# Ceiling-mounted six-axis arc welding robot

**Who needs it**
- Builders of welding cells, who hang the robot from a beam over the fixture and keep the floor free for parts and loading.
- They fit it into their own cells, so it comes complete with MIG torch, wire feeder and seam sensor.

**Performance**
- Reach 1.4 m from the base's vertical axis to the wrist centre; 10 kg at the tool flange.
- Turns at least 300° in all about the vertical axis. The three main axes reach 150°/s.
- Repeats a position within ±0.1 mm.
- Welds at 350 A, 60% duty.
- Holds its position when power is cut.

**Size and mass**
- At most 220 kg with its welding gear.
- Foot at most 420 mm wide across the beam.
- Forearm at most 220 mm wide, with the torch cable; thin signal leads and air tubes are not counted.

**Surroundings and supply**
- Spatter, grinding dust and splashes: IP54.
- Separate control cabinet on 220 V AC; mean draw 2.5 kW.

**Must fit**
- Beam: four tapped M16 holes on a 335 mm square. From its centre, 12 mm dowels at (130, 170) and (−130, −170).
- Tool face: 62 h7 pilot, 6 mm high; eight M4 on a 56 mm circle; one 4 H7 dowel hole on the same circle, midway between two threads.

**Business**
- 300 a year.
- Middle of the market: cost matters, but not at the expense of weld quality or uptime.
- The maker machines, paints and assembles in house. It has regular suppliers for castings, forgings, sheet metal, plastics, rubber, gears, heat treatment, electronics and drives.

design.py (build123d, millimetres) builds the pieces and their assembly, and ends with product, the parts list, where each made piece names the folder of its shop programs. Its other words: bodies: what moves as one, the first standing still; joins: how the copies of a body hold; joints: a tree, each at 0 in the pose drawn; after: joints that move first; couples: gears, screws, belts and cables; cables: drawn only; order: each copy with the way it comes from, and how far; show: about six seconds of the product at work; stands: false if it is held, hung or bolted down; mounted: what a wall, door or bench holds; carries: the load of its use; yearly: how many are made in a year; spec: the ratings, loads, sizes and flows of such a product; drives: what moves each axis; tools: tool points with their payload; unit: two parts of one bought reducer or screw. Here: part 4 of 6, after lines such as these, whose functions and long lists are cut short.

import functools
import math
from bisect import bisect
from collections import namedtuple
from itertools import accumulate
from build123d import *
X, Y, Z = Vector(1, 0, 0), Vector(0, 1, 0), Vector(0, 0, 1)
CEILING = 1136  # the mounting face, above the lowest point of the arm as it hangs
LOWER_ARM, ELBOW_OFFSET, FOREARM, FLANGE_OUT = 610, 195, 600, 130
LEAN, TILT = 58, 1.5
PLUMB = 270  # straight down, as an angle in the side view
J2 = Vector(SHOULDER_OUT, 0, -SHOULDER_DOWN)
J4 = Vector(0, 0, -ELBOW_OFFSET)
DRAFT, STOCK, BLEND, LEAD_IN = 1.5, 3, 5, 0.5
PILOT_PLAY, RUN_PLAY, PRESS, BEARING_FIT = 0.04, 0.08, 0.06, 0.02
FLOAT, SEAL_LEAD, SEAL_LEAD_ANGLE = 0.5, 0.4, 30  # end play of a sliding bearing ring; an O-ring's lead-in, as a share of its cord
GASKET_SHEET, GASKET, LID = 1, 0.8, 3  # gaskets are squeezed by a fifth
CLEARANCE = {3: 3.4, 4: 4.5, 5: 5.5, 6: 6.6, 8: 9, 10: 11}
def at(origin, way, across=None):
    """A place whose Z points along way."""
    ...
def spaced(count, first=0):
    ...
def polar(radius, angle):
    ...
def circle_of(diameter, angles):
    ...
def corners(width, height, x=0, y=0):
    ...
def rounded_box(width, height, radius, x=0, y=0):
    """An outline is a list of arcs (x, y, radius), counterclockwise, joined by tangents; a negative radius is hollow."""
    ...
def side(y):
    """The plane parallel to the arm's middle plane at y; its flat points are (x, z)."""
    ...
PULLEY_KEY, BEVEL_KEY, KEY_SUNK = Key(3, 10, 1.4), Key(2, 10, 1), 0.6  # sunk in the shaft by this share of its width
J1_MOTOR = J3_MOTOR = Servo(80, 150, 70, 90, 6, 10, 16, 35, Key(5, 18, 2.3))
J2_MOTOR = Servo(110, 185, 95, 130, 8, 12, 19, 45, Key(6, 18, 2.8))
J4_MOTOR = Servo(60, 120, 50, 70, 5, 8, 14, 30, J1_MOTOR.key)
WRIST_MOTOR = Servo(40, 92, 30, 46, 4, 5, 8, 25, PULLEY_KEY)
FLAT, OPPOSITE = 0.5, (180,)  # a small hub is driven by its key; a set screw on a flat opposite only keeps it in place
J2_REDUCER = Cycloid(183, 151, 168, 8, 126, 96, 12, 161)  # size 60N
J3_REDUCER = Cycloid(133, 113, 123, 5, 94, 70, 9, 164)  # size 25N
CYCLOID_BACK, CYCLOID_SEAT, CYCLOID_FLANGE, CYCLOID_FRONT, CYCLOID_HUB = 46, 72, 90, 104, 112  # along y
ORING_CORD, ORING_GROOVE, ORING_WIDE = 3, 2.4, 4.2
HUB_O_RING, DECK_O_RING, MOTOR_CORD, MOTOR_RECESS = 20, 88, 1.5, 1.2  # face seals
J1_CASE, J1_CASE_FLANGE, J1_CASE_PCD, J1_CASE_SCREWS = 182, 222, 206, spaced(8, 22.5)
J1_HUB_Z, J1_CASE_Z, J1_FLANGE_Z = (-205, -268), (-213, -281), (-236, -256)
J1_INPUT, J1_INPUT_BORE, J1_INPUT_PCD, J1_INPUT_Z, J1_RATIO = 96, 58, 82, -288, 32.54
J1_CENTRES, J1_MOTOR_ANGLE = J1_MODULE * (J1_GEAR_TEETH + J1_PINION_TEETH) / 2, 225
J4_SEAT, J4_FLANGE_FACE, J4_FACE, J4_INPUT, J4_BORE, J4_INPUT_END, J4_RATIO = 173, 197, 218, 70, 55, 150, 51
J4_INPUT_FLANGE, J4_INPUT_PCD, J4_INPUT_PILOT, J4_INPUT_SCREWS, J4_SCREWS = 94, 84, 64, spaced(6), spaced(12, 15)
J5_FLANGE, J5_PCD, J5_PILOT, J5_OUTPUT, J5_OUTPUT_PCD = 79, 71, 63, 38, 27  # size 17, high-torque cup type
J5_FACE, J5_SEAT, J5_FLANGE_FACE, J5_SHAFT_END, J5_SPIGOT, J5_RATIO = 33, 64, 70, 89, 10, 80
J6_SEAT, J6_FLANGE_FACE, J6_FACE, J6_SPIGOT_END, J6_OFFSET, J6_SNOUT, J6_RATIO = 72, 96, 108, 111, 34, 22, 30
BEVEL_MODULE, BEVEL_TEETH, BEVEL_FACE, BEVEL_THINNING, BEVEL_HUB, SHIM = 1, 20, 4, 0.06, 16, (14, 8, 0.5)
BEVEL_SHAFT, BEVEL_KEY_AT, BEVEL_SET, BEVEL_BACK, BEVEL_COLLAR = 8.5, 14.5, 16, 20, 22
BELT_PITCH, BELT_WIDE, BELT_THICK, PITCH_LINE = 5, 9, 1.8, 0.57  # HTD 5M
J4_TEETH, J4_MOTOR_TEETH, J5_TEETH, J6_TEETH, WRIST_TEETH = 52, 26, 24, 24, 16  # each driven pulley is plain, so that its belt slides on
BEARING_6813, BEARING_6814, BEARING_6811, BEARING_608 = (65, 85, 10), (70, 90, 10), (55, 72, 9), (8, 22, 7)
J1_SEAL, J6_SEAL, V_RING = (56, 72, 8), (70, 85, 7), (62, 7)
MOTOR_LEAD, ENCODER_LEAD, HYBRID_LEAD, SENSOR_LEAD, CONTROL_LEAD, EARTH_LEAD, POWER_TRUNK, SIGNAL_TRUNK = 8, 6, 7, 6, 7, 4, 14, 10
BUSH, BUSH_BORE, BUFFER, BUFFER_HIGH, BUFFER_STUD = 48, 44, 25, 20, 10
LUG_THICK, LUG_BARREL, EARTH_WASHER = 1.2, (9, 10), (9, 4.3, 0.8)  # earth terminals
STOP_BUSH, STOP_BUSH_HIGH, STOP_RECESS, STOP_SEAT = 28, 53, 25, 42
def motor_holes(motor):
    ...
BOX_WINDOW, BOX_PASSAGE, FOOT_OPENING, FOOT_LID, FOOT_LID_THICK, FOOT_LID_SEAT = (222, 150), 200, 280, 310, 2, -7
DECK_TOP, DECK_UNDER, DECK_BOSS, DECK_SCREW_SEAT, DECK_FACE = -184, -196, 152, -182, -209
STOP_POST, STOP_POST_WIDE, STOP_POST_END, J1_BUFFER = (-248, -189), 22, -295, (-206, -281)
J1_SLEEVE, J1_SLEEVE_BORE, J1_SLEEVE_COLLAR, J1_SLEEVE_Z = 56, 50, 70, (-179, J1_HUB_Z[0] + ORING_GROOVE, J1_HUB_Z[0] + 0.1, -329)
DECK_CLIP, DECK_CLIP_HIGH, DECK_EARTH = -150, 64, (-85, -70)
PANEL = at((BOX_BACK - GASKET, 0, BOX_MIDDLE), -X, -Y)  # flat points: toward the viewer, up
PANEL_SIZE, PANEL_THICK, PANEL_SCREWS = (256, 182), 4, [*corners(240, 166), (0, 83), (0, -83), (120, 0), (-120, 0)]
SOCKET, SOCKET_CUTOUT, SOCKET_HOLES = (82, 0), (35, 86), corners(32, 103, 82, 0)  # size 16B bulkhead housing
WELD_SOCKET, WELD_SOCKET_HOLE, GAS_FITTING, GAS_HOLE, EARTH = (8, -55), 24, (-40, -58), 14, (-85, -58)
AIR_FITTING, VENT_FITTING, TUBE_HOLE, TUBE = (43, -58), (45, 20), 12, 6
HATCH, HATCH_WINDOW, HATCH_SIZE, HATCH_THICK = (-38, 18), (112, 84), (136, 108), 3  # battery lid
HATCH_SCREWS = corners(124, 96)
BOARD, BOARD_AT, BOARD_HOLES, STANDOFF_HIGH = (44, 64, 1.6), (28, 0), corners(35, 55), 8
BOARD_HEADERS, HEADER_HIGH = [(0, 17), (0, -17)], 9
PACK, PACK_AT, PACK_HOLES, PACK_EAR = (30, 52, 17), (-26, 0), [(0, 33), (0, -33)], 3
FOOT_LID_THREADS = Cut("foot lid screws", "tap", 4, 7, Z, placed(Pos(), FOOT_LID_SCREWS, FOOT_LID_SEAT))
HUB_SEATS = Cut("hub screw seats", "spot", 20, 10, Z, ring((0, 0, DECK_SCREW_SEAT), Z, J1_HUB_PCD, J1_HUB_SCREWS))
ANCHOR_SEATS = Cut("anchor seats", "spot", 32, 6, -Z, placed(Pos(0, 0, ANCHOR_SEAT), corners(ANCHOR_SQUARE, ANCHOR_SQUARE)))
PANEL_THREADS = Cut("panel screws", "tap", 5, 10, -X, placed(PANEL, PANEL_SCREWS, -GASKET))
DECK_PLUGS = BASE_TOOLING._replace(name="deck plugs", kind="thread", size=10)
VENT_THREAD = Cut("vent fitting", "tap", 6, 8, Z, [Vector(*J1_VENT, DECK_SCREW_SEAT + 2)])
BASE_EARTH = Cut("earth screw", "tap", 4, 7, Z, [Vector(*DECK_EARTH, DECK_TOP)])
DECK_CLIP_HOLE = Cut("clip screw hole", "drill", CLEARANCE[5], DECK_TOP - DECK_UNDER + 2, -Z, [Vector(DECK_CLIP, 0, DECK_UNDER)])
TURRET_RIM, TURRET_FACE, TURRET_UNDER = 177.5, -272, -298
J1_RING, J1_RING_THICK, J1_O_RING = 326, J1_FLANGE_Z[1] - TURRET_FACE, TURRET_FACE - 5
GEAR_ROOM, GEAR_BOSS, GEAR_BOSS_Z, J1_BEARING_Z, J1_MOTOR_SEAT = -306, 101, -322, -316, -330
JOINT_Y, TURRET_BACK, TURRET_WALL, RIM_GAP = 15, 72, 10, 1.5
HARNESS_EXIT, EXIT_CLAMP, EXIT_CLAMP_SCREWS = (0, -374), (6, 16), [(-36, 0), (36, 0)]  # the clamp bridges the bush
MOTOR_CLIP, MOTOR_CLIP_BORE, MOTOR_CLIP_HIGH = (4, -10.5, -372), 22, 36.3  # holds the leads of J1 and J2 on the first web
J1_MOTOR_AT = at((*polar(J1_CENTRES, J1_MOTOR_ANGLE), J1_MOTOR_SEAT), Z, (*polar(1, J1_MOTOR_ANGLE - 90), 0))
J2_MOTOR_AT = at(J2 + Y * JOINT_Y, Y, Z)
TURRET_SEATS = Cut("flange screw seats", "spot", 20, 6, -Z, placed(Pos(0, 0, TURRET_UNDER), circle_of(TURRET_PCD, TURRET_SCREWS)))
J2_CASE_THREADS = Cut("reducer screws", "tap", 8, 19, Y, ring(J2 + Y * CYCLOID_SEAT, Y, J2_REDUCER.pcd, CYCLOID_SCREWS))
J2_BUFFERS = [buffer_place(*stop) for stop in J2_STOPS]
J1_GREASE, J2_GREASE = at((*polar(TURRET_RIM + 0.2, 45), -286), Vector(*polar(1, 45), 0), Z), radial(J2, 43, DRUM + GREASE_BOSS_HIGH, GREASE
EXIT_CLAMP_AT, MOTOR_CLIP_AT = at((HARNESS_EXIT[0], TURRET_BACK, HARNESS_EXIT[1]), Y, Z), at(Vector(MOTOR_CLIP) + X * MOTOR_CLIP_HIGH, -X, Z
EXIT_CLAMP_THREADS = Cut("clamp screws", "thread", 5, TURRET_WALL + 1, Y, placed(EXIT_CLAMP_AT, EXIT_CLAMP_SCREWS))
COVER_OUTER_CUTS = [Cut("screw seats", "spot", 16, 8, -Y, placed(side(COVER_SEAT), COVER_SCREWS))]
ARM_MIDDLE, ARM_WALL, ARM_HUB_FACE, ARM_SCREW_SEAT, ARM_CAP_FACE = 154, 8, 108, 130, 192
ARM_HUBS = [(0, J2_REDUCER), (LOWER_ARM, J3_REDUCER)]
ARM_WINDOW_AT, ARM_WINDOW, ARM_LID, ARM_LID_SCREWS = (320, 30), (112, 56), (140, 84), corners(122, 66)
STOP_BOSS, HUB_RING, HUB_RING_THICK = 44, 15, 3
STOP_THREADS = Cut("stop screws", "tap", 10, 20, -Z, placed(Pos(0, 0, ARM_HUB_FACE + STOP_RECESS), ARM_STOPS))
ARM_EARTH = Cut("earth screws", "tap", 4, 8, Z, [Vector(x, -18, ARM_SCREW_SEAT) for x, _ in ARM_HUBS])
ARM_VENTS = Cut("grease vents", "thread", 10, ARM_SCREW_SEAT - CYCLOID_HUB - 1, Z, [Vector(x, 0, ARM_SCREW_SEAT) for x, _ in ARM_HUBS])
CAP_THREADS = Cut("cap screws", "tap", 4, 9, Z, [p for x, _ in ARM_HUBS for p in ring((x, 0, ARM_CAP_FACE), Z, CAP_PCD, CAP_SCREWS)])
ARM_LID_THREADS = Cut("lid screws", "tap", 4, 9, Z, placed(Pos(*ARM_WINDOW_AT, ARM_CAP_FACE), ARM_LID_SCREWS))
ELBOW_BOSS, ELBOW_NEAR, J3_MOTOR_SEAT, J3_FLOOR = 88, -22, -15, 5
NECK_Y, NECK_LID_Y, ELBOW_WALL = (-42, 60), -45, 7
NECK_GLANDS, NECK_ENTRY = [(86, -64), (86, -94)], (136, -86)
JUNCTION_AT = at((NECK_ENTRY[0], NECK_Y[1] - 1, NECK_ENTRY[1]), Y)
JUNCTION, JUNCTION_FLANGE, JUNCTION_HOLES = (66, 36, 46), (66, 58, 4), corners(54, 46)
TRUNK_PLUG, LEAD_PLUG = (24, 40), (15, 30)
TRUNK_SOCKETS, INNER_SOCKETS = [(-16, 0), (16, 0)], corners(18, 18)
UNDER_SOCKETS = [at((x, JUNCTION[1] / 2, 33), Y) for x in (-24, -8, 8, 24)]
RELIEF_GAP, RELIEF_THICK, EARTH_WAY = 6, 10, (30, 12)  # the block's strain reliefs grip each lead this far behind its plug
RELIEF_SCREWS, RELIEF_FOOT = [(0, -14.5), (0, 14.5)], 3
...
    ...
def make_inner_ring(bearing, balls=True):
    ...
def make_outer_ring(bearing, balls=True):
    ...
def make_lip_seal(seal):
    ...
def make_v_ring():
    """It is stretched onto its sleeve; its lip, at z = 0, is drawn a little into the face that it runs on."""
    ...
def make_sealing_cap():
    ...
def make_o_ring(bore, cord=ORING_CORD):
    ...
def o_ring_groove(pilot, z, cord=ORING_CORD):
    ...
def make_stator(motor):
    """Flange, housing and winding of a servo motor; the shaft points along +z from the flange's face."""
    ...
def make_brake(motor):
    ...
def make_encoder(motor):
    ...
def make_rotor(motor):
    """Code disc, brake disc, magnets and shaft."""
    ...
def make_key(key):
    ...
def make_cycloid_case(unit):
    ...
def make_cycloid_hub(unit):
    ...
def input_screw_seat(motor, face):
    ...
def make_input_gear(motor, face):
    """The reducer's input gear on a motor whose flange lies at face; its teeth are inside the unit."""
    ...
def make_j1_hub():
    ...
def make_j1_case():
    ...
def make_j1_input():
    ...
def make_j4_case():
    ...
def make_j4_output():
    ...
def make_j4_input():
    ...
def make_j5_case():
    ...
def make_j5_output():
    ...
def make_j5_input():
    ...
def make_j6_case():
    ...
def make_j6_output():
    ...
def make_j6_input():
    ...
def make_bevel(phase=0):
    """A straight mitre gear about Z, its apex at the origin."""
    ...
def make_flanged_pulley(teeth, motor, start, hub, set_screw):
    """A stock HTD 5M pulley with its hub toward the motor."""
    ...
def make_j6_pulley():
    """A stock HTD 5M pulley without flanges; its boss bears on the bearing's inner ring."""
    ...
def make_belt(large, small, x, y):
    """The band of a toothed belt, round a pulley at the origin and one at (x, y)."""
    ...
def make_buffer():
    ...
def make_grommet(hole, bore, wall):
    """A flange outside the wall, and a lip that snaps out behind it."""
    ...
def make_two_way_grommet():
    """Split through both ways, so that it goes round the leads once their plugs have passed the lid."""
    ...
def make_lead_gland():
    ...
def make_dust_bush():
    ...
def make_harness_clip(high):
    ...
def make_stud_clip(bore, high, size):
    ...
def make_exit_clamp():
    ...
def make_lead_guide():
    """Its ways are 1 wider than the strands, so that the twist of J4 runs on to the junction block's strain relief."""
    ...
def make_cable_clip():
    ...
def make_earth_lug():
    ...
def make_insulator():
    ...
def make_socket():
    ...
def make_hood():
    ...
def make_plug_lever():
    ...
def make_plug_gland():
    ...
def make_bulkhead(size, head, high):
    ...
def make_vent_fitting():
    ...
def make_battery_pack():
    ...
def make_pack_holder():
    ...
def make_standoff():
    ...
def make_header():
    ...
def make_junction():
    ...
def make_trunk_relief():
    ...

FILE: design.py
def make_lead_relief():
    comb, start = UNDER_SOCKETS[1] * Pos(-UNDER_SOCKETS[1].position.X, 0), LEAD_PLUG[1] + RELIEF_GAP
    with BuildPart() as part:
        add(prism(outline(rounded_box(JUNCTION[0], 26, 5, 0, -3)), start, start + RELIEF_THICK, comb))
        add(block((-7, 7), (9.5, JUNCTION[1] / 2 + start), (JUNCTION[2], JUNCTION[2] + RELIEF_FOOT)))
        add(block((-15, 15), (JUNCTION[1] / 2, JUNCTION[1] / 2 + start), (JUNCTION[2] - 4, JUNCTION[2] + RELIEF_FOOT)))
        holes(CLEARANCE[4], RELIEF_SCREWS[1:], JUNCTION[2], JUNCTION[2] + RELIEF_FOOT)
        add([rod(d, start, start + RELIEF_THICK, place) for place, d in zip(UNDER_SOCKETS, (HYBRID_LEAD, HYBRID_LEAD, SENSOR_LEAD, CONTROL_LEAD))],
            mode=Mode.SUBTRACT)
    return part.part


def make_round_plug(diameter, long):
    with BuildPart() as part:
        revolve(plain(0, [(diameter - 3, 3), (diameter, long / 2), (diameter - 2, long - 6), (diameter - 6, long)]), Axis.Z)
    return part.part


def feeder_back(point, out=0):
    return at((FEEDER_X[0] - out, *point), -X)


def make_feeder_case():
    with BuildPart() as part:
        add(block(FEEDER_X, FEEDER_Y, FEEDER_Z))
        fillet(part.edges().filter_by(Axis.Y), 4)
        add(block((FEEDER_X[0] + 3, FEEDER_X[1] - 3), (FEEDER_Y[0], FEEDER_Y[1] - 3), (FEEDER_Z[0] - 10, FEEDER_Z[1] + 3)), mode=Mode.SUBTRACT)
        holes(6, INSULATORS, FEEDER_Z[0] - 10, FEEDER_Z[0])
        add(rod(10, FEEDER_Z[1], FEEDER_Z[1] + 10, Pos(*FEEDER_CLIP)))
        holes(4, [FEEDER_CLIP], FEEDER_Z[1], FEEDER_Z[1] + 10)
    return part.part


def make_feeder_door():
    near, top, bottom = FEEDER_Y[0] - DOOR_DEEP, *FEEDER_Z
    with BuildPart() as part:
        for wall, mode in ((0, Mode.ADD), (2, Mode.SUBTRACT)):
            shape = polygon([(FEEDER_Y[0], top - wall), (near + wall, top - wall), (near + wall, bottom + DOOR_BEVEL + wall),
                (FEEDER_Y[0] - 6 + wall, bottom + wall), (FEEDER_Y[0], bottom + wall)])
            add(prism(shape, FEEDER_X[0] + wall, FEEDER_X[1] - wall, at((0, 0, 0), X)), mode=mode)
        (lap, high), back = DOOR_CHEEK, FEEDER_Y[0]
        cheek = polygon([(near, bottom + high), (near, bottom + DOOR_BEVEL), (back - 6, bottom), (back + lap, bottom), (back + lap, bottom + high)])
        add([prism(cheek, x, x + 2, at((0, 0, 0), X)) for x in (FEEDER_X[0] - 2, FEEDER_X[1])])
    return part.part


def make_feeder_latch():
    with BuildPart() as part:
        extrude(outline(rounded_box(24, 42, 3)), 3)
        add(block((-8, 8), (-15, 3), (1, 3)), mode=Mode.SUBTRACT)
    return part.part


def make_feeder_hinge():
    with BuildPart() as part:
        add(prism(outline([(0, -5, 5), (22, -2, 2)]), -15, 15, at((0, 0, 0), X)))
    return part.part


def make_feeder_drive():
    """Gear motor, roll plate and four feed rolls."""
    with BuildPart() as part:
        add(block((-205, FEEDER_X[1] - 3), (12, FEEDER_Y[1] - 3), (J4.Z - 45, J4.Z + 45)))
        add([rod(30, -12, 10, side(0) * Pos(x, J4.Z + z)) for x, z in corners(44, 31, -95)])
        add(rod(62, -12, 90, side(0) * Pos(-170, J4.Z - 42)))
    return part.part


def make_feeder_fitting(diameter, long):
    with BuildPart() as part:
        extrude(hexagon(diameter + 3), 6)
        add(rod(diameter, 0, long))
    return part.part


def cap_holes(start, levels, angle=0):
    """The holes that lead to live set screws, from the diameter start outward."""
    return [rod(SCREW_CAP, 0, SCREW_CAP_AT[1], place) for z in levels for place in set_screw_places(start, z, (angle,))]


def pin_flat(pin, start, end):
    return block(((pin - BEARING_FIT) / 2 - PIN_FLAT, pin), (-pin, pin), (start, end))


def make_torch_socket():
    (nose, mouth), pin, step, floor = SOCKET_NOSE, POWER_PIN[0], POWER_PIN_STEP, POWER_PIN[1] - 1
    with BuildPart() as part:
        revolve(plain(FEEDER_X[1], [(52, FEEDER_X[1] + 10), SOCKET_NOSE]), Axis.Z)
        add(rod(SCREW_CAP + 4, nose / 2 - 4, SCREW_CAP_AT[1], *set_screw_places(0, POWER_PIN_SET, (PLUMB,))))
        add(turned([(0, floor), (CONTACT_TIP, floor), (CONTACT_TIP, step - 1), (CONTACT_TIP + 1, step), (pin, step), (pin, -1), (pin + 1.2, 0), (BOOT, 0),
            (BOOT, mouth), (0, mouth)]), mode=Mode.SUBTRACT)
        machine(*set_screw_cuts(6, nose, pin, POWER_PIN_SET, (PLUMB,)))
        add(cap_holes(2 * SCREW_CAP_AT[0] - 2, [POWER_PIN_SET], PLUMB), mode=Mode.SUBTRACT)
    return part.part


def make_power_pin():
    with BuildPart() as part:
        steps = [(CONTACT_TIP - PILOT_PLAY, POWER_PIN_STEP + FLOAT), (POWER_PIN[0] - BEARING_FIT, 0), FERRULE]
        revolve(plain(POWER_PIN[1], steps, [(GAS_WAY, FERRULE[1])]), Axis.Z)
        add([o_ring_groove(CONTACT_TIP, POWER_PIN_SEAL, MOTOR_CORD), Rot(0, 0, PLUMB) * pin_flat(POWER_PIN[0], POWER_PIN_SET - 4, POWER_PIN_SET + 4)],
            mode=Mode.SUBTRACT)
    return part.part


def make_pin_boot():
    with BuildPart() as part:
        revolve(half_section([(BOOT, 0), (BOOT, FERRULE[1] + 4), (TORCH_CABLE + 2, BOOT_END), *stepped(0, [FERRULE, (TORCH_CABLE, BOOT_END)])[::-1]]), Axis.Z)
    return part.part


def make_screw_cap():
    with BuildPart() as part:
        revolve(plain(SCREW_CAP_AT[0], [(SCREW_CAP + 0.3, SCREW_CAP_AT[1]), (SCREW_CAP + 1, SCREW_CAP_AT[1] + 1)]), Axis.Z)
    return part.part


def shock_body():
    return turned([(0, ADAPTER_END), (36, ADAPTER_END), (38, ADAPTER_END + 12), (SHOCK, ADAPTER_END + 20), (SHOCK, SHOCK_END - 8), (40, SHOCK_END),
        (0, SHOCK_END)])

def make_shock_sensor():
    floor = ADAPTER_SPIGOT[1] + 1
    with BuildPart() as part:
        add(shock_body())
        add([rod(ADAPTER_SPIGOT[0], ADAPTER_END, floor), rod(SOCKET_LINER, floor, SHOCK_END), *cap_holes(CONTACT_SOCKET, CONTACT_SETS)], mode=Mode.SUBTRACT)
        add([Rot(0, 0, a) * block((ADAPTER_FLAT, ADAPTER_FLAT + 2), (-6, 6), (ADAPTER_END + 1, floor)) for a in SET_SCREWS])
        machine(*set_screw_cuts(5, 37, 2 * ADAPTER_FLAT, SHOCK_SET))
    return part.part


def make_switch_plug():
    with BuildPart() as part:
        add(rod(SWITCH_PLUG[0], 0, SWITCH_PLUG[1], SWITCH_PLUG_AT))
        add(shock_body(), mode=Mode.SUBTRACT)
    return part.part


def make_socket_liner():
    with BuildPart() as part:
        revolve(plain(ADAPTER_SPIGOT[1] + 1, [(SOCKET_LINER, SHOCK_END)], [(ADAPTER_BORE, CONTACT_X[0]), (CONTACT_SOCKET, SHOCK_END)]), Axis.Z)
        add(cap_holes(CONTACT, CONTACT_SETS), mode=Mode.SUBTRACT)
    return part.part


def make_contact_socket():
    start, step, end = CONTACT_X
    bore = [(CONTACT + 1, start), (CONTACT, start + LEAD_IN), (CONTACT, step), (CONTACT_TIP + 1, step), (CONTACT_TIP, step + 1), (CONTACT_TIP, end + 1),
        (GAS_WAY, end + 1), (GAS_WAY, SHOCK_END)]
    with BuildPart() as part:
        revolve(half_section([(CONTACT_SOCKET, start), (CONTACT_SOCKET, SHOCK_END), *bore[::-1]]), Axis.Z)
        add(block((CONTACT / 2 - PIN_FLAT + PILOT_PLAY, CONTACT / 2 + 1), (-5, 5), (start + LEAD_IN, step)))
        for z in CONTACT_SETS:
            machine(*set_screw_cuts(6, CONTACT_SOCKET, CONTACT - 2 * PIN_FLAT, z, (0,)))
    return part.part


def make_contact_pin():
    start, step, end = CONTACT_X
    with BuildPart() as part:
        revolve(plain(start, [(CONTACT - BEARING_FIT, step - FLOAT), (CONTACT_TIP - PILOT_PLAY, end)], [(GAS_WAY, end)]), Axis.Z)
        add([o_ring_groove(CONTACT_TIP, CONTACT_SEAL, MOTOR_CORD), pin_flat(CONTACT, start, step)], mode=Mode.SUBTRACT)
    return part.part


def make_screw_sleeve():
    with BuildPart() as part:
        revolve(plain(-SCREW_SLEEVE[1], [(SCREW_SLEEVE[0], 0), SLEEVE_HEAD], [(4.2, SLEEVE_HEAD[1])]), Axis.Z)
    return part.part


def make_torch_plug():
    """The insulated front end of the torch cable; its collar is shut in between the J6 reducer and the insulating flange."""
    with BuildPart() as part:
        revolve(plain(J6_SPIGOT_END, [(TOOL_BORE - 0.2, FLANGE_OUT - 0.1), (ADAPTER_BORE - 0.5, CONTACT_X[0])], [(GAS_WAY, CONTACT_X[0])]), Axis.Z)
    return part.part


def make_torch_holder():
    folds = [(40 - 8 * (k % 2), SHOCK_END + 24 + 4 * k) for k in range(8)]
    with BuildPart() as part:
        revolve(half_section([(0, SHOCK_END), (44, SHOCK_END), (44, SHOCK_END + 20), *folds, (26, TORCH_BODY_END), (0, TORCH_BODY_END)]), Axis.Z)
        add(prism(outline(HOLDER_NOSE), TORCH_BODY_END, HOLDER_END))
        holes(TORCH_NECK, [(0, 0)], SHOCK_END, HOLDER_END)
    return part.part


def make_torch_neck():
    wall = (disc(TORCH_NECK) - disc(GAS_WAY)).face()
    with BuildPart() as nozzle:
        revolve(half_section([(GAS_WAY, 0), (18, 0), (18, NOZZLE - 12), (14, NOZZLE), (12, NOZZLE), (12, 10), (6, 10), (5, NOZZLE), (1.4, NOZZLE), (1.4, 7),
            (12, 7), (12, 3), (GAS_WAY, 3)]), Axis.Z)
        holes(2.5, circle_of(9, spaced(4)), 7, 10)
    with BuildPart() as part:
        add(prism(wall, SHOCK_END, NECK_BEND))
        add(Solid.revolve(Pos(0, 0, NECK_BEND) * wall, NECK_ANGLE, Axis((0, -NECK_RADIUS, NECK_BEND), X)))
        add(NOZZLE_AT * nozzle.part)
    return part.part


def make_seam_sensor():
    with BuildPart() as part:
        add(prism(outline(SENSOR), -SENSOR_Y[1], -SENSOR_Y[0], side(0)))
        chamfer(part.edges().group_by(Axis.Y)[0], 3)
        add([rod(5, -SENSOR_Y[1], 11 - SENSOR_Y[1], side(0) * Pos(CLAMP_X, z)) for z in SENSOR_HOLES], mode=Mode.SUBTRACT)
        add(block((403, 405), (SENSOR_Y[0] + 10, SENSOR_Y[1] - 10), (-50, -20)), mode=Mode.SUBTRACT)
    return part.part


def make_splitter():
    with BuildPart() as part:
        Cylinder(SPLITTER / 2, SPLITTER_LONG, align=(Align.CENTER, Align.CENTER, Align.MIN))
        add(rod(SPLITTER - 3, 0, SPLITTER_BRANCH, at(Z * SPLITTER_LONG / 2, X)))
    return part.part


def make_screw_head():
    with BuildPart() as part:
        revolve(half_section([(0, 0), (8, 0), (8, 0.8), (5, 2.2), (0, 2.2)]), Axis.Z)
        add(prism(hexagon(2.5), 0.8, 2.2), mode=Mode.SUBTRACT)
    return part.part


def make_air_fitting():
    with BuildPart() as part:
        add(rod(12, 0, 14))
        with Locations((0, 0, 20)):
            Sphere(12)
    return part.part


# ================================================================ places
BASE = Pos(0, 0, CEILING)
ARM = BASE * at(J2, Y, Vector(-math.sin(math.radians(LEAN)), 0, -math.cos(math.radians(LEAN))))
ELBOW = Pos((ARM * Pos(LOWER_ARM, 0)).position) * Rot(0, -TILT, 0)
HAND = ELBOW * Pos(FOREARM, 0, -ELBOW_OFFSET)
J1_AXIS, J2_AXIS, J3_AXIS, J4_AXIS = BASE * at((0, 0, 0), -Z), BASE * at(J2, Y), ELBOW * at((0, 0, 0), Y), ELBOW * CASE_AT
J1_GEAR_AXIS = BASE * at((0, 0, 0), -Z, (*polar(1, J1_MOTOR_ANGLE), 0))
J5_AXIS, J6_AXIS, TRUNNION_AXIS = HAND * at((0, 0, 0), Y), HAND * at((0, 0, 0), X), HAND * at((0, 0, 0), -Y)
J1_SERVO, J2_SERVO, J3_SERVO, J4_SERVO = BASE * J1_MOTOR_AT, BASE * J2_MOTOR_AT, ELBOW * J3_MOTOR_AT, ELBOW * J4_MOTOR_AT
J5_SERVO, J6_SERVO = HAND * J5_MOTOR_AT, HAND * J6_MOTOR_AT
J1_GEAR, J1_RING_AT = J1_GEAR_AXIS * Pos(0, 0, -J1_INPUT_Z), BASE * Pos(0, 0, TURRET_FACE)
J2_INPUT, J3_INPUT = J2_SERVO * Pos(0, 0, -JOINT_Y), J3_SERVO * Pos(0, 0, -J3_MOTOR_SEAT)
J5_PULLEY = HAND * at((0, 0, 0), Y, (J5_MOTOR_X, 0, WRIST_MOTOR_Z))
PINION_AXIS, SNOUT_AXIS = TRUNNION_AXIS * Pos(0, 0, J6_OFFSET), J6_AXIS * Pos(-J6_OFFSET, 0)
JUNCTION_PLACE = ELBOW * JUNCTION_AT
PLATE = BASE * PANEL
PLUG = PLATE * Pos(*SOCKET, PANEL_THICK)
HATCH_AT = PLATE * Pos(*HATCH, PANEL_THICK + GASKET + HATCH_THICK) * Rot(180, 0, 0)
BOARD_PLACE, PACK_PLACE = HATCH_AT * Pos(*BOARD_AT, STANDOFF_HIGH), HATCH_AT * Pos(*PACK_AT, HATCH_THICK)
ARM_CAPS = [ARM * Pos(x, 0, ARM_CAP_FACE + GASKET) for x, _ in ARM_HUBS]
ARM_LID_AT, ELBOW_LID = ARM * Pos(*ARM_WINDOW_AT, ARM_CAP_FACE + GASKET), ELBOW * side(NECK_LID_Y - GASKET)
BELT_COVER = J4_AXIS * Pos(0, 0, CASE_BACK - GASKET - LID)
NEAR_COVER, FAR_COVER = HAND * side(-BEAM_SIDE - GASKET), HAND * side(BEAM_SIDE + GASKET)
BRACKET, CLAMP = ELBOW * Pos(0, 0, PAD_FACE), HAND * at((CLAMP_X + CLAMP_WIDE / 2, 0, 0), -X, Z)
FLIP = Rot(180, 0, 0)
GUIDE, SPLITTER_AT = BELT_COVER * Pos(GUIDE_Y, 0) * Rot(0, 180, 0), HAND * at((SENSOR[0][0] - SENSOR[0][2], *SENSOR_PLUG), -X, Z)
EARTHS = [PLATE * Pos(*EARTH) * FLIP, BASE * Pos(BASE_EARTH.points[0]) * Rot(0, 0, 180), *(ARM * Pos(p) for p in ARM_EARTH.points),
    *(ELBOW * at(p, Y, Z) for p in ELBOW_EARTH.points), HAND * Pos(FOREARM_EARTH.points[0])]
CABLE_CLIPS = [HAND * at(p, Z, X * math.copysign(1, p.Y)) for p in CABLE_CLIP_THREADS.points]


def over(frame, cut, grip=0):
    """Places over the holes of a cut, looking out of them."""
    return [frame * at(p + cut.way * grip, cut.way) for p in cut.points]


def on(frame, points, z=0, turn=Location()):
    return [frame * Pos(x, y, z) * turn for x, y in points]


def grub(frame, shaft, length, z, angles=SET_SCREWS):
    """Set screws whose tips bear on a shaft."""
    return [frame * place for place in set_screw_places(shaft - BEARING_FIT + 2 * length, z, angles)]


def motor_screws(frame, motor):
    return on(frame, motor_holes(motor), -motor.flange, FLIP)


# Screws: standard, size, length, and the places of their heads. All but the earth screws go in with thread locker, which also seals the through threads.
SCREWS = {
    "Plate screw": ("ISO7380", 5, 12, over(BASE, PANEL_THREADS, GASKET + PANEL_THICK)),
    "Socket screw": ("ISO4762", 4, 8, on(PLATE, SOCKET_HOLES, PANEL_THICK + 4)),
    "Earth screw": ("ISO7380", 4, 6, [EARTHS[0] * Pos(0, 0, LUG_THICK + EARTH_WASHER[2])]),
    "Casting earth screw": ("ISO7380", 4, 8, [place * Pos(0, 0, LUG_THICK + EARTH_WASHER[2]) for place in EARTHS[1:]]),
    "Deck clip screw": ("ISO7380", 5, 20, over(BASE, DECK_CLIP_HOLE)),
    "Exit clamp screw": ("ISO4762", 5, 25, over(BASE, EXIT_CLAMP_THREADS, EXIT_CLAMP[1])),
    "Guide screw": ("ISO7380", 5, 10, on(BELT_COVER, [(GUIDE_Y, 0)], LID)),
    "Cable clip screw": ("ISO7380", 4, 8, [place * Pos(0, 0, CABLE_CLIP_FOOT) for place in CABLE_CLIPS]),
    "Battery lid screw": ("ISO7380", 4, 8, on(HATCH_AT, HATCH_SCREWS, 0, FLIP)),
    "Board screw": ("ISO7380", 3, 6, on(BOARD_PLACE, BOARD_HOLES, BOARD[2])),
    "Pack screw": ("ISO7380", 3, 6, on(PACK_PLACE, PACK_HOLES, PACK_EAR)),
    "J1 hub screw": ("ISO4762", 10, 40, over(BASE, HUB_SEATS)),
    "Deck plug": ("ISO4026", 10, 10, over(BASE, DECK_PLUGS, -0.5)),  # all plugs are taper plugs, set with sealant
    "Foot lid screw": ("ISO7380", 4, 8, over(BASE, FOOT_LID_THREADS, GASKET + FOOT_LID_THICK)),
    "J1 case screw": ("ISO4762", 8, 35, on(BASE, circle_of(J1_CASE_PCD, J1_CASE_SCREWS), J1_FLANGE_Z[0])),
    "J1 gear screw": ("ISO4762", 5, 16, over(J1_GEAR, J1_GEAR_CUTS[0])),
    "Turret screw": ("ISO4762", 10, 40, over(BASE, TURRET_SEATS)),
    "J1 motor screw": ("ISO4762", 6, 20, motor_screws(J1_SERVO, J1_MOTOR)),
    "J1 pinion screw": ("ISO7380", 5, 20, on(J1_SERVO, [(0, 0)], J1_PINION_END + 2)),
    "J2 case screw": ("ISO4762", 8, 35, over(BASE, J2_CASE_THREADS, CYCLOID_FLANGE - CYCLOID_SEAT)),
    "J2 motor screw": ("ISO4762", 8, 25, motor_screws(J2_SERVO, J2_MOTOR)),
    "J2 input screw": ("ISO4762", 5, 20, on(J2_INPUT, [(0, 0)], input_screw_seat(J2_MOTOR, JOINT_Y))),
    "J2 hub screw": ("ISO4762", 8, 35, on(ARM, circle_of(J2_REDUCER.hub_pcd, spaced(J2_REDUCER.hub_screws)), ARM_SCREW_SEAT + HUB_RING_THICK)),
    "Cover screw": ("ISO4762", 6, 65, over(BASE, COVER_OUTER_CUTS[0])),
    "Turret grease plug": ("ISO4026", 10, 10, [BASE * place * Pos(0, 0, -1) for place in (J1_GREASE, J2_GREASE)]),
    "Stop screw": ("ISO4762", 10, 60, over(ARM, STOP_THREADS, STOP_SEAT)),
    "Arm grease plug": ("ISO4026", 10, 10, over(ARM, ARM_VENTS, -0.5)),
    "Arm cap screw": ("ISO7380", 4, 10, over(ARM, CAP_THREADS, GASKET + LID)),
    "Arm lid screw": ("ISO7380", 4, 10, over(ARM, ARM_LID_THREADS, GASKET + LID)),
    "Arm clip screw": ("ISO7380", 5, 10, on(ARM_LID_AT, [(0, 0)], LID)),
    "J3 hub screw": ("ISO4762", 8, 35, on(ARM * Pos(LOWER_ARM, 0), circle_of(J3_REDUCER.hub_pcd, spaced(J3_REDUCER.hub_screws)),
        ARM_SCREW_SEAT + HUB_RING_THICK)),
    "J3 case screw": ("ISO4762", 5, 30, over(ELBOW, J3_CASE_THREADS, CYCLOID_FLANGE - CYCLOID_SEAT)),
    "J3 motor screw": ("ISO4762", 6, 20, motor_screws(J3_SERVO, J3_MOTOR)),
    "J3 input screw": ("ISO4762", 5, 20, on(J3_INPUT, [(0, 0)], input_screw_seat(J3_MOTOR, J3_MOTOR_SEAT))),
    "Elbow grease plug": ("ISO4026", 10, 10, [ELBOW * J3_GREASE * Pos(0, 0, -0.7)]),
    "Elbow lid screw": ("ISO7380", 4, 12, over(ELBOW, NECK_THREADS, GASKET + LID)),
    "Junction screw": ("ISO7380", 4, 10, over(ELBOW, JUNCTION_THREADS, JUNCTION_FLANGE[2])),
    "Relief screw": ("ISO7380", 4, 10, on(JUNCTION_PLACE, RELIEF_SCREWS, JUNCTION[2] + RELIEF_FOOT)),
    "J4 case screw": ("ISO4762", 5, 35, over(ELBOW, J4_CASE_THREADS, J4_FLANGE_FACE - J4_SEAT)),
    "J4 shaft screw": ("ISO4762", 4, 14, on(J4_AXIS, circle_of(J4_INPUT_PCD, J4_INPUT_SCREWS), J4_SHAFT_FLANGE, FLIP)),
    "J4 pulley screw": ("ISO4762", 3, 14, over(J4_AXIS, J4_PULLEY_HOLES)),
    "J4 motor set screw": ("ISO4026", 3, 5, grub(J4_SERVO, J4_MOTOR.shaft, 5, J4_MOTOR_PULLEY[4], OPPOSITE)),
    "J4 motor screw": ("ISO4762", 5, 14, motor_screws(J4_SERVO, J4_MOTOR)),
    "J4 plate screw": ("ISO4762", 5, 18, over(ELBOW, J4_PLATE_THREADS, J4_PLATE_THICK)),
    "Belt cover screw": ("ISO7380", 4, 12, over(ELBOW, BELT_COVER_THREADS, GASKET + LID)),
    "Bracket screw": ("ISO4762", 8, 16, over(ELBOW, PAD_THREADS, BRACKET_THICK)),
    "Feeder screw": ("ISO4762", 6, 12, on(BRACKET, INSULATORS)),
    "Bracket clip screw": ("ISO7380", 5, 12, on(BRACKET, [BRACKET_CLIP])),
    "Root screw": ("ISO4762", 5, 25, [HAND * at(p + X * (ROOT_SCREW_SEAT - ROOT_SEAT), X) for p in ROOT_HOLES]),
    "J5 case screw": ("ISO4762", 4, 16, over(HAND, J5_CASE_THREADS, J5_FLANGE_FACE - J5_SEAT)),
    "J5 output screw": ("ISO4762", 5, 16, on(J5_AXIS, circle_of(J5_OUTPUT_PCD, spaced(6)), OUTPUT_SCREW_SEAT, FLIP)),
    "J5 pulley set screw": ("ISO4026", 3, 5, grub(J5_PULLEY, WRIST_MOTOR.shaft - 2 * FLAT, 5, J5_PULLEY_SET, OPPOSITE)),
    "J5 motor set screw": ("ISO4026", 3, 5, grub(J5_SERVO, WRIST_MOTOR.shaft - 2 * FLAT, 5, WRIST_PULLEY[4], OPPOSITE)),
    "J5 motor screw": ("ISO4762", 4, 10, motor_screws(J5_SERVO, WRIST_MOTOR)),
    "J5 plate screw": ("ISO4762", 4, 12, over(HAND, J5_PLATE_THREADS, WRIST_PLATE_THICK)),
    "J6 pulley set screw": ("ISO4026", 3, 12, grub(TRUNNION_AXIS, BEARING_608[0] - 2 * FLAT, 12, J6_PULLEY_SET, OPPOSITE)),
    "J6 motor set screw": ("ISO4026", 3, 5, grub(J6_SERVO, WRIST_MOTOR.shaft - 2 * FLAT, 5, WRIST_PULLEY[4], OPPOSITE)),
    "J6 motor screw": ("ISO4762", 4, 10, motor_screws(J6_SERVO, WRIST_MOTOR)),
    "J6 plate screw": ("ISO4762", 4, 12, over(HAND, J6_PLATE_THREADS, WRIST_PLATE_THICK)),
    "Far cover screw": ("ISO4762", 3, 16, over(HAND, SIDE_THREADS[0], GASKET + SIDE_COVER_SEAT)),
    "Near cover screw": ("ISO4762", 3, 16, over(HAND, SIDE_THREADS[1], GASKET + SIDE_COVER_SEAT)),
    "Forearm lid screw": ("ISO7380", 4, 10, over(HAND, BOX_LID_THREADS, GASKET + LID)),
    "Trunnion screw": ("ISO4762", 4, 30, over(TRUNNION_AXIS, TRUNNION_CUTS[0])),
    "Bevel pinion set screw": ("ISO4026", 3, 4, grub(PINION_AXIS, BEARING_608[0] - 2 * FLAT, 4, BEVEL_SET, OPPOSITE)),
    "Bevel wheel set screw": ("ISO4026", 3, 4, grub(SNOUT_AXIS, BEARING_608[0] - 2 * FLAT, 4, BEVEL_SET, OPPOSITE)),
    "Wrist grease plug": ("ISO4026", 6, 8, [HAND * place * Pos(0, 0, -0.3) for place in WRIST_GREASE]),
    "J6 case screw": ("ISO4762", 3, 30, over(HAND, J6_CASE_THREADS, J6_FLANGE_FACE - J6_SEAT)),
    "Wrist ring screw": ("ISO4762", 3, 10, over(J6_AXIS, WRIST_RING_CUTS[0])),
    "Flange screw": ("ISO4762", 3, 25, over(J6_AXIS, TOOL_FLANGE_CUTS[0])),
    "Adapter screw": ("ISO4762", 4, 20, over(J6_AXIS, ADAPTER_CUTS[0], SLEEVE_HEAD[1] + EARTH_WASHER[2])),
    "Torch set screw": ("ISO4026", 5, 6, grub(J6_AXIS, 2 * ADAPTER_FLAT - BEARING_FIT, 6, SHOCK_SET)),
    "Power pin set screw": ("ISO4026", 6, 8, grub(J4_AXIS, POWER_PIN[0] - 2 * PIN_FLAT, 8, POWER_PIN_SET, (PLUMB,))),
    "Contact screw": ("ISO4026", 6, 8, [place for z in CONTACT_SETS for place in grub(J6_AXIS, CONTACT - 2 * PIN_FLAT, 8, z, (0,))]),
    "Clamp screw": ("ISO4762", 5, 30, over(CLAMP, CLAMP_CAP_CUTS[0])),
    "Sensor screw": ("ISO4762", 5, 25, over(CLAMP, CLAMP_CUTS[1])),
}
ANCHORS = over(BASE, ANCHOR_SEATS)
# Pieces with several copies.
PLACES = {
    **{name: screw[3] for name, screw in SCREWS.items()},
    "Anchor washer": ANCHORS,
    "Anchor bolt": [place * Pos(0, 0, 3) for place in ANCHORS],
    "Plug lever": [PLUG, PLUG * Rot(0, 0, 180)],
    "Standoff": on(HATCH_AT, STANDOFF_HOLES),
    "Board header": on(BOARD_PLACE, BOARD_HEADERS, BOARD[2]),
    "J1 buffer": [BASE * at((J1_BUFFER[0], s * (STOP_POST_WIDE / 2 + 0.3), J1_BUFFER[1]), Y * s) for s in (1, -1)],
    "Buffer": [frame * p * Pos(0, 0, 0.3) for frame, buffers in ((BASE, J2_BUFFERS), (ELBOW, J3_BUFFERS)) for p in buffers],
    "Harness bush": [cap * Pos(0, 0, LID) for cap in ARM_CAPS],
    "Grommet": [place * Rot(0, 0, turn) for place, turn in zip(on(ELBOW_LID, NECK_GLANDS, LID), (180, 0))],
    "Lead gland": over(HAND, GLAND_THREADS),
    "Dust bush": [BASE * Pos(0, 0, J1_SLEEVE_Z[0]), BASE * Pos(0, 0, J1_SLEEVE_Z[3]) * FLIP],
    "Screw sleeve": over(J6_AXIS, ADAPTER_CUTS[0]),

    "Adapter washer": over(J6_AXIS, ADAPTER_CUTS[0], SLEEVE_HEAD[1]),
    "Screw cap": [J4_AXIS * set_screw_places(0, POWER_PIN_SET, (PLUMB,))[0], *(J6_AXIS * set_screw_places(0, z, (0,))[0] for z in CONTACT_SETS)],
    "Tube fitting": on(PLATE, (AIR_FITTING, VENT_FITTING), PANEL_THICK),
    "Tube fitting nut": on(PLATE, (AIR_FITTING, VENT_FITTING), 0, FLIP),
    "Trunk plug": on(JUNCTION_PLACE, TRUNK_SOCKETS, JUNCTION[2]),
    "Lead plug": [*on(JUNCTION_PLACE, INNER_SOCKETS, 0, FLIP), *(JUNCTION_PLACE * place for place in UNDER_SOCKETS)],
    "Bevel shim": [axis * Pos(0, 0, BEVEL_BACK) for axis in (PINION_AXIS, SNOUT_AXIS)],
    "Sensor case screw": on(HAND * side(SENSOR_Y[0]), SENSOR_CASE_SCREWS),
    "Harness clip": [ARM_LID_AT * FLIP, BRACKET * Pos(*BRACKET_CLIP, -BRACKET_THICK) * FLIP],
    "Stop bush": over(ARM, STOP_THREADS),
    "Arm cap": ARM_CAPS,
    "Cap gasket": [cap * Pos(0, 0, -GASKET) for cap in ARM_CAPS],
    "Hub O-ring": [ARM * Pos(x, 0, CYCLOID_HUB + ORING_GROOVE / 2) for x, _ in ARM_HUBS],
    "Earth lug": EARTHS,
    "Earth washer": [place * Pos(0, 0, LUG_THICK) for place in EARTHS],
    "Cable clip": CABLE_CLIPS,
    "Wrist motor plate": [J5_SERVO, J6_SERVO],
    "Wrist pulley": [J5_SERVO, J6_SERVO],
    "Pulley key": [*(servo * motor_key(WRIST_MOTOR) for servo in (J5_SERVO, J6_SERVO)), *(axis * PULLEY_KEY_PLACE for axis in (J5_PULLEY, TRUNNION_AXIS))],
    "Bevel key": [axis * BEVEL_KEY_PLACE for axis in (PINION_AXIS, SNOUT_AXIS)],
    "Forearm gasket": [FAR_COVER, NEAR_COVER * Pos(0, 0, -GASKET)],
    "Pinion bearing inner": [TRUNNION_AXIS * Pos(0, 0, z) for z in PINION_BEARINGS],
    "Pinion bearing outer": [TRUNNION_AXIS * Pos(0, 0, z) for z in PINION_BEARINGS],
    "Insulator": on(ELBOW, INSULATORS, FEEDER_Z[0]),
    "Feeder latch": on(ELBOW * side(FEEDER_Y[0] - DOOR_DEEP), [(x, FEEDER_Z[0] - 39) for x in FEEDER_LATCHES]),
    "Feeder hinge": on(ELBOW, [(x, FEEDER_Y[0]) for x in FEEDER_HINGES], FEEDER_Z[1]),
    "Feeder fitting": [ELBOW * feeder_back(p) for p in (FEEDER_CONTROL, FEEDER_WIRE, FEEDER_GAS)],
    **{f"Wrist motor {part}": [J5_SERVO, J6_SERVO] for part in ("stator", "brake", "encoder", "rotor")},
}


def copies(name, piece=None):
    piece = piece or make_screw(*SCREWS[name][:3])
    return [place * piece for place in PLACES[name]]


if __name__ == "__main__":
    assembly = Compound(children=[
        BASE * make_base(),  # Base-1
        *copies("Anchor washer", make_washer(30, 17, 3)),  # Anchor washer
        *copies("Anchor bolt", make_anchor_bolt()),  # Anchor bolt
        BASE * Pos(0, 0, FOOT_LID_SEAT) * make_foot_gasket(),  # Foot gasket-1
        BASE * Pos(0, 0, FOOT_LID_SEAT + GASKET) * make_foot_lid(),  # Foot lid-1
        PLATE * Pos(0, 0, -GASKET) * make_connector_gasket(),  # Connector gasket-1
        PLATE * make_connector_plate(),  # Connector plate-1
        PLUG * make_socket(),  # Main socket-1
        PLUG * make_hood(),  # Plug hood-1
        PLUG * make_plug_gland(),  # Plug gland-1
        *copies("Plug lever", make_plug_lever()),  # Plug lever
        PLATE * Pos(*WELD_SOCKET, PANEL_THICK) * make_bulkhead(WELD_SOCKET_HOLE, 36, 30),  # Welding socket-1
        PLATE * Pos(*WELD_SOCKET) * FLIP * make_nut(WELD_SOCKET_HOLE, 30, 6),  # Welding socket nut-1
        PLATE * Pos(*GAS_FITTING, PANEL_THICK) * make_bulkhead(GAS_HOLE, 20, 20),  # Gas fitting-1
        PLATE * Pos(*GAS_FITTING) * FLIP * make_nut(GAS_HOLE, 19, 5),  # Gas fitting nut-1
        *copies("Tube fitting", make_bulkhead(TUBE_HOLE, 17, 18)),  # Tube fitting
        *copies("Tube fitting nut", make_nut(TUBE_HOLE, 17, 4)),  # Tube fitting nut
        BASE * Pos(VENT_THREAD.points[0]) * make_vent_fitting(),  # Vent fitting-1
        PLATE * Pos(*HATCH, PANEL_THICK) * make_battery_gasket(),  # Battery gasket-1
        HATCH_AT * make_battery_lid(),  # Battery lid-1
        *copies("Standoff", make_standoff()),  # Standoff
        BOARD_PLACE * make_battery_board(),  # Battery board-1
        *copies("Board header", make_header()),  # Board header
        PACK_PLACE * make_pack_holder(),  # Pack holder-1
        PACK_PLACE * make_battery_pack(),  # Battery pack-1
        J1_AXIS * make_j1_sleeve(),  # J1 sleeve-1
        *copies("Dust bush", make_dust_bush()),  # Dust bush
        J1_AXIS * make_j1_hub(),  # J1 reducer hub-1
        J1_AXIS * make_j1_case(),  # J1 reducer case-1
        J1_GEAR_AXIS * make_j1_input(),  # J1 reducer input-1
        BASE * Pos(0, 0, J1_O_RING) * make_o_ring(J1_CASE - 2 * ORING_GROOVE),  # J1 O-ring-1
        BASE * Pos(0, 0, J1_HUB_Z[0] + ORING_GROOVE / 2) * make_o_ring(DECK_O_RING),  # Deck O-ring-1
        J1_SERVO * Pos(0, 0, MOTOR_RECESS / 2) * make_o_ring(J1_MOTOR.pilot, MOTOR_CORD),  # J1 motor O-ring-1
        J1_RING_AT * make_j1_ring(),  # J1 ring-1
        J1_GEAR * make_j1_gear(),  # J1 gear-1
        BASE * Pos(0, 0, J1_BEARING_Z) * make_inner_ring(BEARING_6813),  # J1 bearing inner-1
        BASE * Pos(0, 0, J1_BEARING_Z) * make_outer_ring(BEARING_6813),  # J1 bearing outer-1
        BASE * Pos(0, 0, J1_BEARING_Z - FLOAT - J1_SEAL[2]) * make_lip_seal(J1_SEAL),  # J1 lip seal-1
        BASE * make_turret(),  # Turret-1
        J1_SERVO * make_stator(J1_MOTOR),  # J1 motor stator-1
        J1_SERVO * make_brake(J1_MOTOR),  # J1 motor brake-1
        J1_SERVO * make_encoder(J1_MOTOR),  # J1 motor encoder-1
        J1_SERVO * make_rotor(J1_MOTOR),  # J1 motor rotor-1
        J1_SERVO * motor_key(J1_MOTOR) * make_key(J1_MOTOR.key),  # J1 key-1
        J1_SERVO * make_j1_pinion(),  # J1 pinion-1
        J1_SERVO * Pos(0, 0, J1_PINION_END) * make_washer(22, 5.5, 2),  # J1 pinion washer-1
        J2_AXIS * make_cycloid_case(J2_REDUCER),  # J2 reducer case-1
        ARM * make_cycloid_hub(J2_REDUCER),  # J2 reducer hub-1
        J2_INPUT * make_input_gear(J2_MOTOR, JOINT_Y),  # J2 reducer input-1
        J2_AXIS * Pos(0, 0, CYCLOID_SEAT - 8) * make_o_ring(J2_REDUCER.pilot - 2 * ORING_GROOVE),  # J2 O-ring-1
        J2_SERVO * Pos(0, 0, MOTOR_RECESS / 2) * make_o_ring(J2_MOTOR.pilot, MOTOR_CORD),  # J2 motor O-ring-1
        J2_SERVO * make_stator(J2_MOTOR),  # J2 motor stator-1
        J2_SERVO * make_brake(J2_MOTOR),  # J2 motor brake-1
        J2_SERVO * make_encoder(J2_MOTOR),  # J2 motor encoder-1
        J2_SERVO * make_rotor(J2_MOTOR),  # J2 motor rotor-1
        J2_SERVO * motor_key(J2_MOTOR) * make_key(J2_MOTOR.key),  # J2 key-1
        BASE * make_shoulder_cover(),  # Shoulder cover-1
        *copies("J1 buffer", make_buffer()),  # J1 buffer
        *copies("Buffer", make_buffer()),  # Buffer
        BASE * at((HARNESS_EXIT[0], TURRET_BACK - 1, HARNESS_EXIT[1]), Y) * make_grommet(BUSH, BUSH_BORE, TURRET_WALL - 1),  # Turret bush-1
        *copies("Harness bush", make_grommet(BUSH, BUSH_BORE, LID)),  # Harness bush
        *copies("Harness clip", make_harness_clip(CLIP_HIGH)),  # Harness clip
        BASE * Pos(DECK_CLIP, 0, DECK_TOP) * make_harness_clip(DECK_CLIP_HIGH),  # Deck clip-1
        BASE * MOTOR_CLIP_AT * Pos(0, 0, 0.1) * make_stud_clip(MOTOR_CLIP_BORE, MOTOR_CLIP_HIGH - 0.1, 5),  # Motor lead clip-1
        BASE * EXIT_CLAMP_AT * make_exit_clamp(),  # Exit clamp-1
        GUIDE * make_lead_guide(),  # Lead guide-1
        HAND * Pos(*EARTH_CLIP, TROUGH_FLOOR) * make_stud_clip(EARTH_LEAD, -TROUGH_FLOOR, 4),  # Earth clip-1
        *copies("Earth lug", make_earth_lug()),  # Earth lug
        *copies("Earth washer", make_washer(*EARTH_WASHER)),  # Earth washer
        *copies("Grommet", make_two_way_grommet()),  # Grommet
        *copies("Lead gland", make_lead_gland()),  # Lead gland
        ARM * make_lower_arm(),  # Lower arm-1
        *copies("Stop bush", make_stop_bush()),  # Stop bush
        *copies("Hub O-ring", make_o_ring(HUB_O_RING)),  # Hub O-ring
        ARM * Pos(0, 0, ARM_SCREW_SEAT) * make_hub_ring(),  # Hub ring-1
        ARM * Pos(LOWER_ARM, 0, ARM_SCREW_SEAT) * make_j3_hub_ring(),  # J3 hub ring-1
        *copies("Cap gasket", make_cap_gasket()),  # Cap gasket
        *copies("Arm cap", make_arm_cap()),  # Arm cap
        ARM_LID_AT * Pos(0, 0, -GASKET) * make_arm_gasket(),  # Arm gasket-1
        ARM_LID_AT * make_arm_lid(),  # Arm lid-1
        J3_AXIS * make_cycloid_case(J3_REDUCER),  # J3 reducer case-1
        ARM * Pos(LOWER_ARM, 0) * make_cycloid_hub(J3_REDUCER),  # J3 reducer hub-1
        J3_INPUT * make_input_gear(J3_MOTOR, J3_MOTOR_SEAT),  # J3 reducer input-1
        J3_AXIS * Pos(0, 0, CYCLOID_SEAT - 8) * make_o_ring(J3_REDUCER.pilot - 2 * ORING_GROOVE),  # J3 O-ring-1
        J3_SERVO * Pos(0, 0, MOTOR_RECESS / 2) * make_o_ring(J3_MOTOR.pilot, MOTOR_CORD),  # J3 motor O-ring-1
        J3_SERVO * make_stator(J3_MOTOR),  # J3 motor stator-1
        J3_SERVO * make_brake(J3_MOTOR),  # J3 motor brake-1
        J3_SERVO * make_encoder(J3_MOTOR),  # J3 motor encoder-1
        J3_SERVO * make_rotor(J3_MOTOR),  # J3 motor rotor-1
        J3_SERVO * motor_key(J3_MOTOR) * make_key(J3_MOTOR.key),  # J3 key-1
        ELBOW * make_elbow_housing(),  # Elbow housing-1
        ELBOW_LID * Pos(0, 0, -GASKET) * make_elbow_gasket(),  # Elbow gasket-1
        ELBOW_LID * make_elbow_lid(),  # Elbow lid-1
        JUNCTION_PLACE * make_junction(),  # Junction block-1
        *copies("Trunk plug", make_round_plug(*TRUNK_PLUG)),  # Trunk plug
        *copies("Lead plug", make_round_plug(*LEAD_PLUG)),  # Lead plug
        JUNCTION_PLACE * make_trunk_relief(),  # Trunk clamp-1
        JUNCTION_PLACE * make_lead_relief(),  # Lead clamp-1
        J4_AXIS * make_j4_case(),  # J4 reducer case-1
        J4_AXIS * make_j4_output(),  # J4 reducer output-1
        J4_AXIS * make_j4_input(),  # J4 reducer input-1
        J4_AXIS * make_j4_shaft(),  # J4 shaft-1
        J4_AXIS * Pos(0, 0, J4_BEARING_X) * make_inner_ring(BEARING_6814),  # J4 bearing inner-1
        J4_AXIS * Pos(0, 0, J4_BEARING_X) * make_outer_ring(BEARING_6814),  # J4 bearing outer-1
        J4_AXIS * make_j4_pulley(),  # J4 pulley-1
        J4_AXIS * make_j4_sleeve(),  # J4 sleeve-1
        BELT_COVER * Pos(0, 0, LID) * make_v_ring(),  # J4 V-ring-1
        J4_AXIS * Pos(0, 0, J4_BELT_X) * make_belt(J4_TEETH, J4_MOTOR_TEETH, -J4_CENTRES, 0),  # J4 belt-1
        ELBOW * J4_PLATE_AT * make_j4_motor_plate(),  # J4 motor plate-1
        J4_SERVO * make_stator(J4_MOTOR),  # J4 motor stator-1
        J4_SERVO * make_brake(J4_MOTOR),  # J4 motor brake-1
        J4_SERVO * make_encoder(J4_MOTOR),  # J4 motor encoder-1
        J4_SERVO * make_rotor(J4_MOTOR),  # J4 motor rotor-1
        J4_SERVO * motor_key(J4_MOTOR) * make_key(J4_MOTOR.key),  # J4 key-1
        J4_SERVO * make_flanged_pulley(*J4_MOTOR_PULLEY),  # J4 motor pulley-1
        BELT_COVER * Pos(0, 0, LID) * make_belt_gasket(),  # Belt gasket-1
        BELT_COVER * make_belt_cover(),  # Belt cover-1
        HAND * make_forearm(),  # Forearm-1
        HAND * BOX_LID_AT * make_forearm_lid_gasket(),  # Forearm lid gasket-1
        HAND * BOX_LID_AT * Pos(0, 0, GASKET) * make_forearm_lid(),  # Forearm lid-1
        *copies("Cable clip", make_cable_clip()),  # Cable clip
        *copies("Forearm gasket", make_forearm_gasket()),  # Forearm gasket
        NEAR_COVER * make_near_forearm_cover(),  # Near forearm cover-1
        FAR_COVER * make_far_forearm_cover(),  # Far forearm cover-1
        *copies("Wrist motor plate", make_wrist_motor_plate()),  # Wrist motor plate
        *copies("Wrist motor stator", make_stator(WRIST_MOTOR)),  # Wrist motor stator
        *copies("Wrist motor brake", make_brake(WRIST_MOTOR)),  # Wrist motor brake
        *copies("Wrist motor encoder", make_encoder(WRIST_MOTOR)),  # Wrist motor encoder
        *copies("Wrist motor rotor", make_rotor(WRIST_MOTOR)),  # Wrist motor rotor
        *copies("Wrist pulley", make_flanged_pulley(*WRIST_PULLEY)),  # Wrist pulley
        *copies("Pulley key", make_key(PULLEY_KEY)),  # Pulley key
        HAND * side(WRIST_BELT_Y + BELT_WIDE) * make_belt(J5_TEETH, WRIST_TEETH, J5_MOTOR_X, WRIST_MOTOR_Z),  # J5 belt-1
        HAND * side(-WRIST_BELT_Y) * make_belt(J6_TEETH, WRIST_TEETH, J6_MOTOR_X, WRIST_MOTOR_Z),  # J6 belt-1
        J5_PULLEY * make_j5_pulley(),  # J5 pulley-1
        J5_AXIS * make_j5_case(),  # J5 reducer case-1
        J5_AXIS * make_j5_output(),  # J5 reducer output-1
        J5_PULLEY * make_j5_input(),  # J5 reducer input-1
        TRUNNION_AXIS * Pos(0, 0, -J5_BEARING_Y - BEARING_6811[2]) * make_inner_ring(BEARING_6811),  # J5 bearing inner-1
        TRUNNION_AXIS * Pos(0, 0, -J5_BEARING_Y - BEARING_6811[2]) * make_outer_ring(BEARING_6811),  # J5 bearing outer-1
        HAND * make_wrist_housing(),  # Wrist housing-1
        TRUNNION_AXIS * make_trunnion(),  # Trunnion-1
        TRUNNION_AXIS * Pos(0, 0, -NEAR_CHEEK - MOTOR_RECESS / 2) * make_o_ring(TRUNNION_PILOT, MOTOR_CORD),  # Trunnion O-ring-1
        HAND * side(SEALING_CAP_Y) * make_sealing_cap(),  # Sealing cap-1
        *copies("Pinion bearing inner", make_inner_ring(BEARING_608, False)),  # Pinion bearing inner
        *copies("Pinion bearing outer", make_outer_ring(BEARING_608, False)),  # Pinion bearing outer
        TRUNNION_AXIS * make_pinion_shaft(),  # Pinion shaft-1
        TRUNNION_AXIS * make_j6_pulley(),  # J6 pulley-1
        PINION_AXIS * make_bevel(),  # Bevel pinion-1
        SNOUT_AXIS * make_bevel(180 / BEVEL_TEETH),  # Bevel wheel-1
        *copies("Bevel shim", make_washer(*SHIM)),  # Bevel shim
        *copies("Bevel key", make_key(BEVEL_KEY)),  # Bevel key
        J6_AXIS * make_j6_case(),  # J6 reducer case-1
        J6_AXIS * make_j6_output(),  # J6 reducer output-1
        SNOUT_AXIS * make_j6_input(),  # J6 reducer input-1
        SNOUT_AXIS * Pos(0, 0, J6_O_RING_X) * make_o_ring(J6_SNOUT - 2 * MOTOR_RECESS, MOTOR_CORD),  # J6 O-ring-1
        J6_AXIS * make_wrist_ring(),  # Wrist ring-1
        J6_AXIS * Pos(0, 0, WRIST_END - 2) * FLIP * make_lip_seal(J6_SEAL),  # J6 lip seal-1
        J6_AXIS * make_tool_flange(),  # Tool flange-1
        J6_AXIS * Pos(*polar(TOOL_PCD / 2, TOOL_DOWEL)) * make_tool_dowel(),  # Tool dowel-1
        J6_AXIS * make_insulating_flange(),  # Insulating flange-1
        J6_AXIS * make_torch_adapter(),  # Torch adapter-1
        *copies("Screw sleeve", make_screw_sleeve()),  # Screw sleeve
        *copies("Adapter washer", make_washer(*EARTH_WASHER)),  # Adapter washer
        J6_AXIS * make_torch_plug(),  # Torch plug-1
        J6_AXIS * make_contact_pin(),  # Contact pin-1
        J6_AXIS * Pos(0, 0, CONTACT_SEAL) * make_o_ring(CONTACT_TIP - 2 * MOTOR_RECESS, MOTOR_CORD),  # Contact pin O-ring-1
        J6_AXIS * make_shock_sensor(),  # Torch shock sensor-1
        J6_AXIS * make_socket_liner(),  # Torch socket liner-1
        J6_AXIS * make_contact_socket(),  # Torch socket-1
        J6_AXIS * make_switch_plug(),  # Torch switch plug-1
        *copies("Screw cap", make_screw_cap()),  # Screw cap
        J6_AXIS * make_torch_holder(),  # Torch holder-1
        J6_AXIS * make_torch_neck(),  # Torch neck-1
        CLAMP * make_sensor_clamp(),  # Sensor clamp-1
        CLAMP * make_clamp_cap(),  # Clamp cap-1
        HAND * make_seam_sensor(),  # Seam sensor-1
        *copies("Sensor case screw", make_screw_head()),  # Sensor case screw
        HAND * Pos(*SENSOR_AIR, AIR_FOOT) * make_air_fitting(),  # Sensor air fitting-1
        SPLITTER_AT * make_splitter(),  # Sensor splitter-1
        BRACKET * make_feeder_bracket(),  # Feeder bracket-1
        *copies("Insulator", make_insulator()),  # Insulator
        ELBOW * make_feeder_case(),  # Feeder case-1
        ELBOW * make_feeder_door(),  # Feeder door-1
        ELBOW * make_feeder_drive(),  # Feeder drive-1
        *copies("Feeder latch", make_feeder_latch()),  # Feeder latch
        *copies("Feeder hinge", make_feeder_hinge()),  # Feeder hinge
        ELBOW * Pos(*FEEDER_CLIP, FEEDER_Z[1]) * FLIP * make_stud_clip(CONTROL_LEAD, FEEDER_CLIP_HIGH, 4),  # Feeder clip-1
        *copies("Feeder fitting", make_feeder_fitting(16, 30)),  # Feeder fitting
        ELBOW * feeder_back(FEEDER_WELD) * make_feeder_fitting(34, 44),  # Feeder power boot-1
        J4_AXIS * make_torch_socket(),  # Feeder torch socket-1
        J4_AXIS * make_power_pin(),  # Power pin-1
        J4_AXIS * make_pin_boot(),  # Power pin boot-1
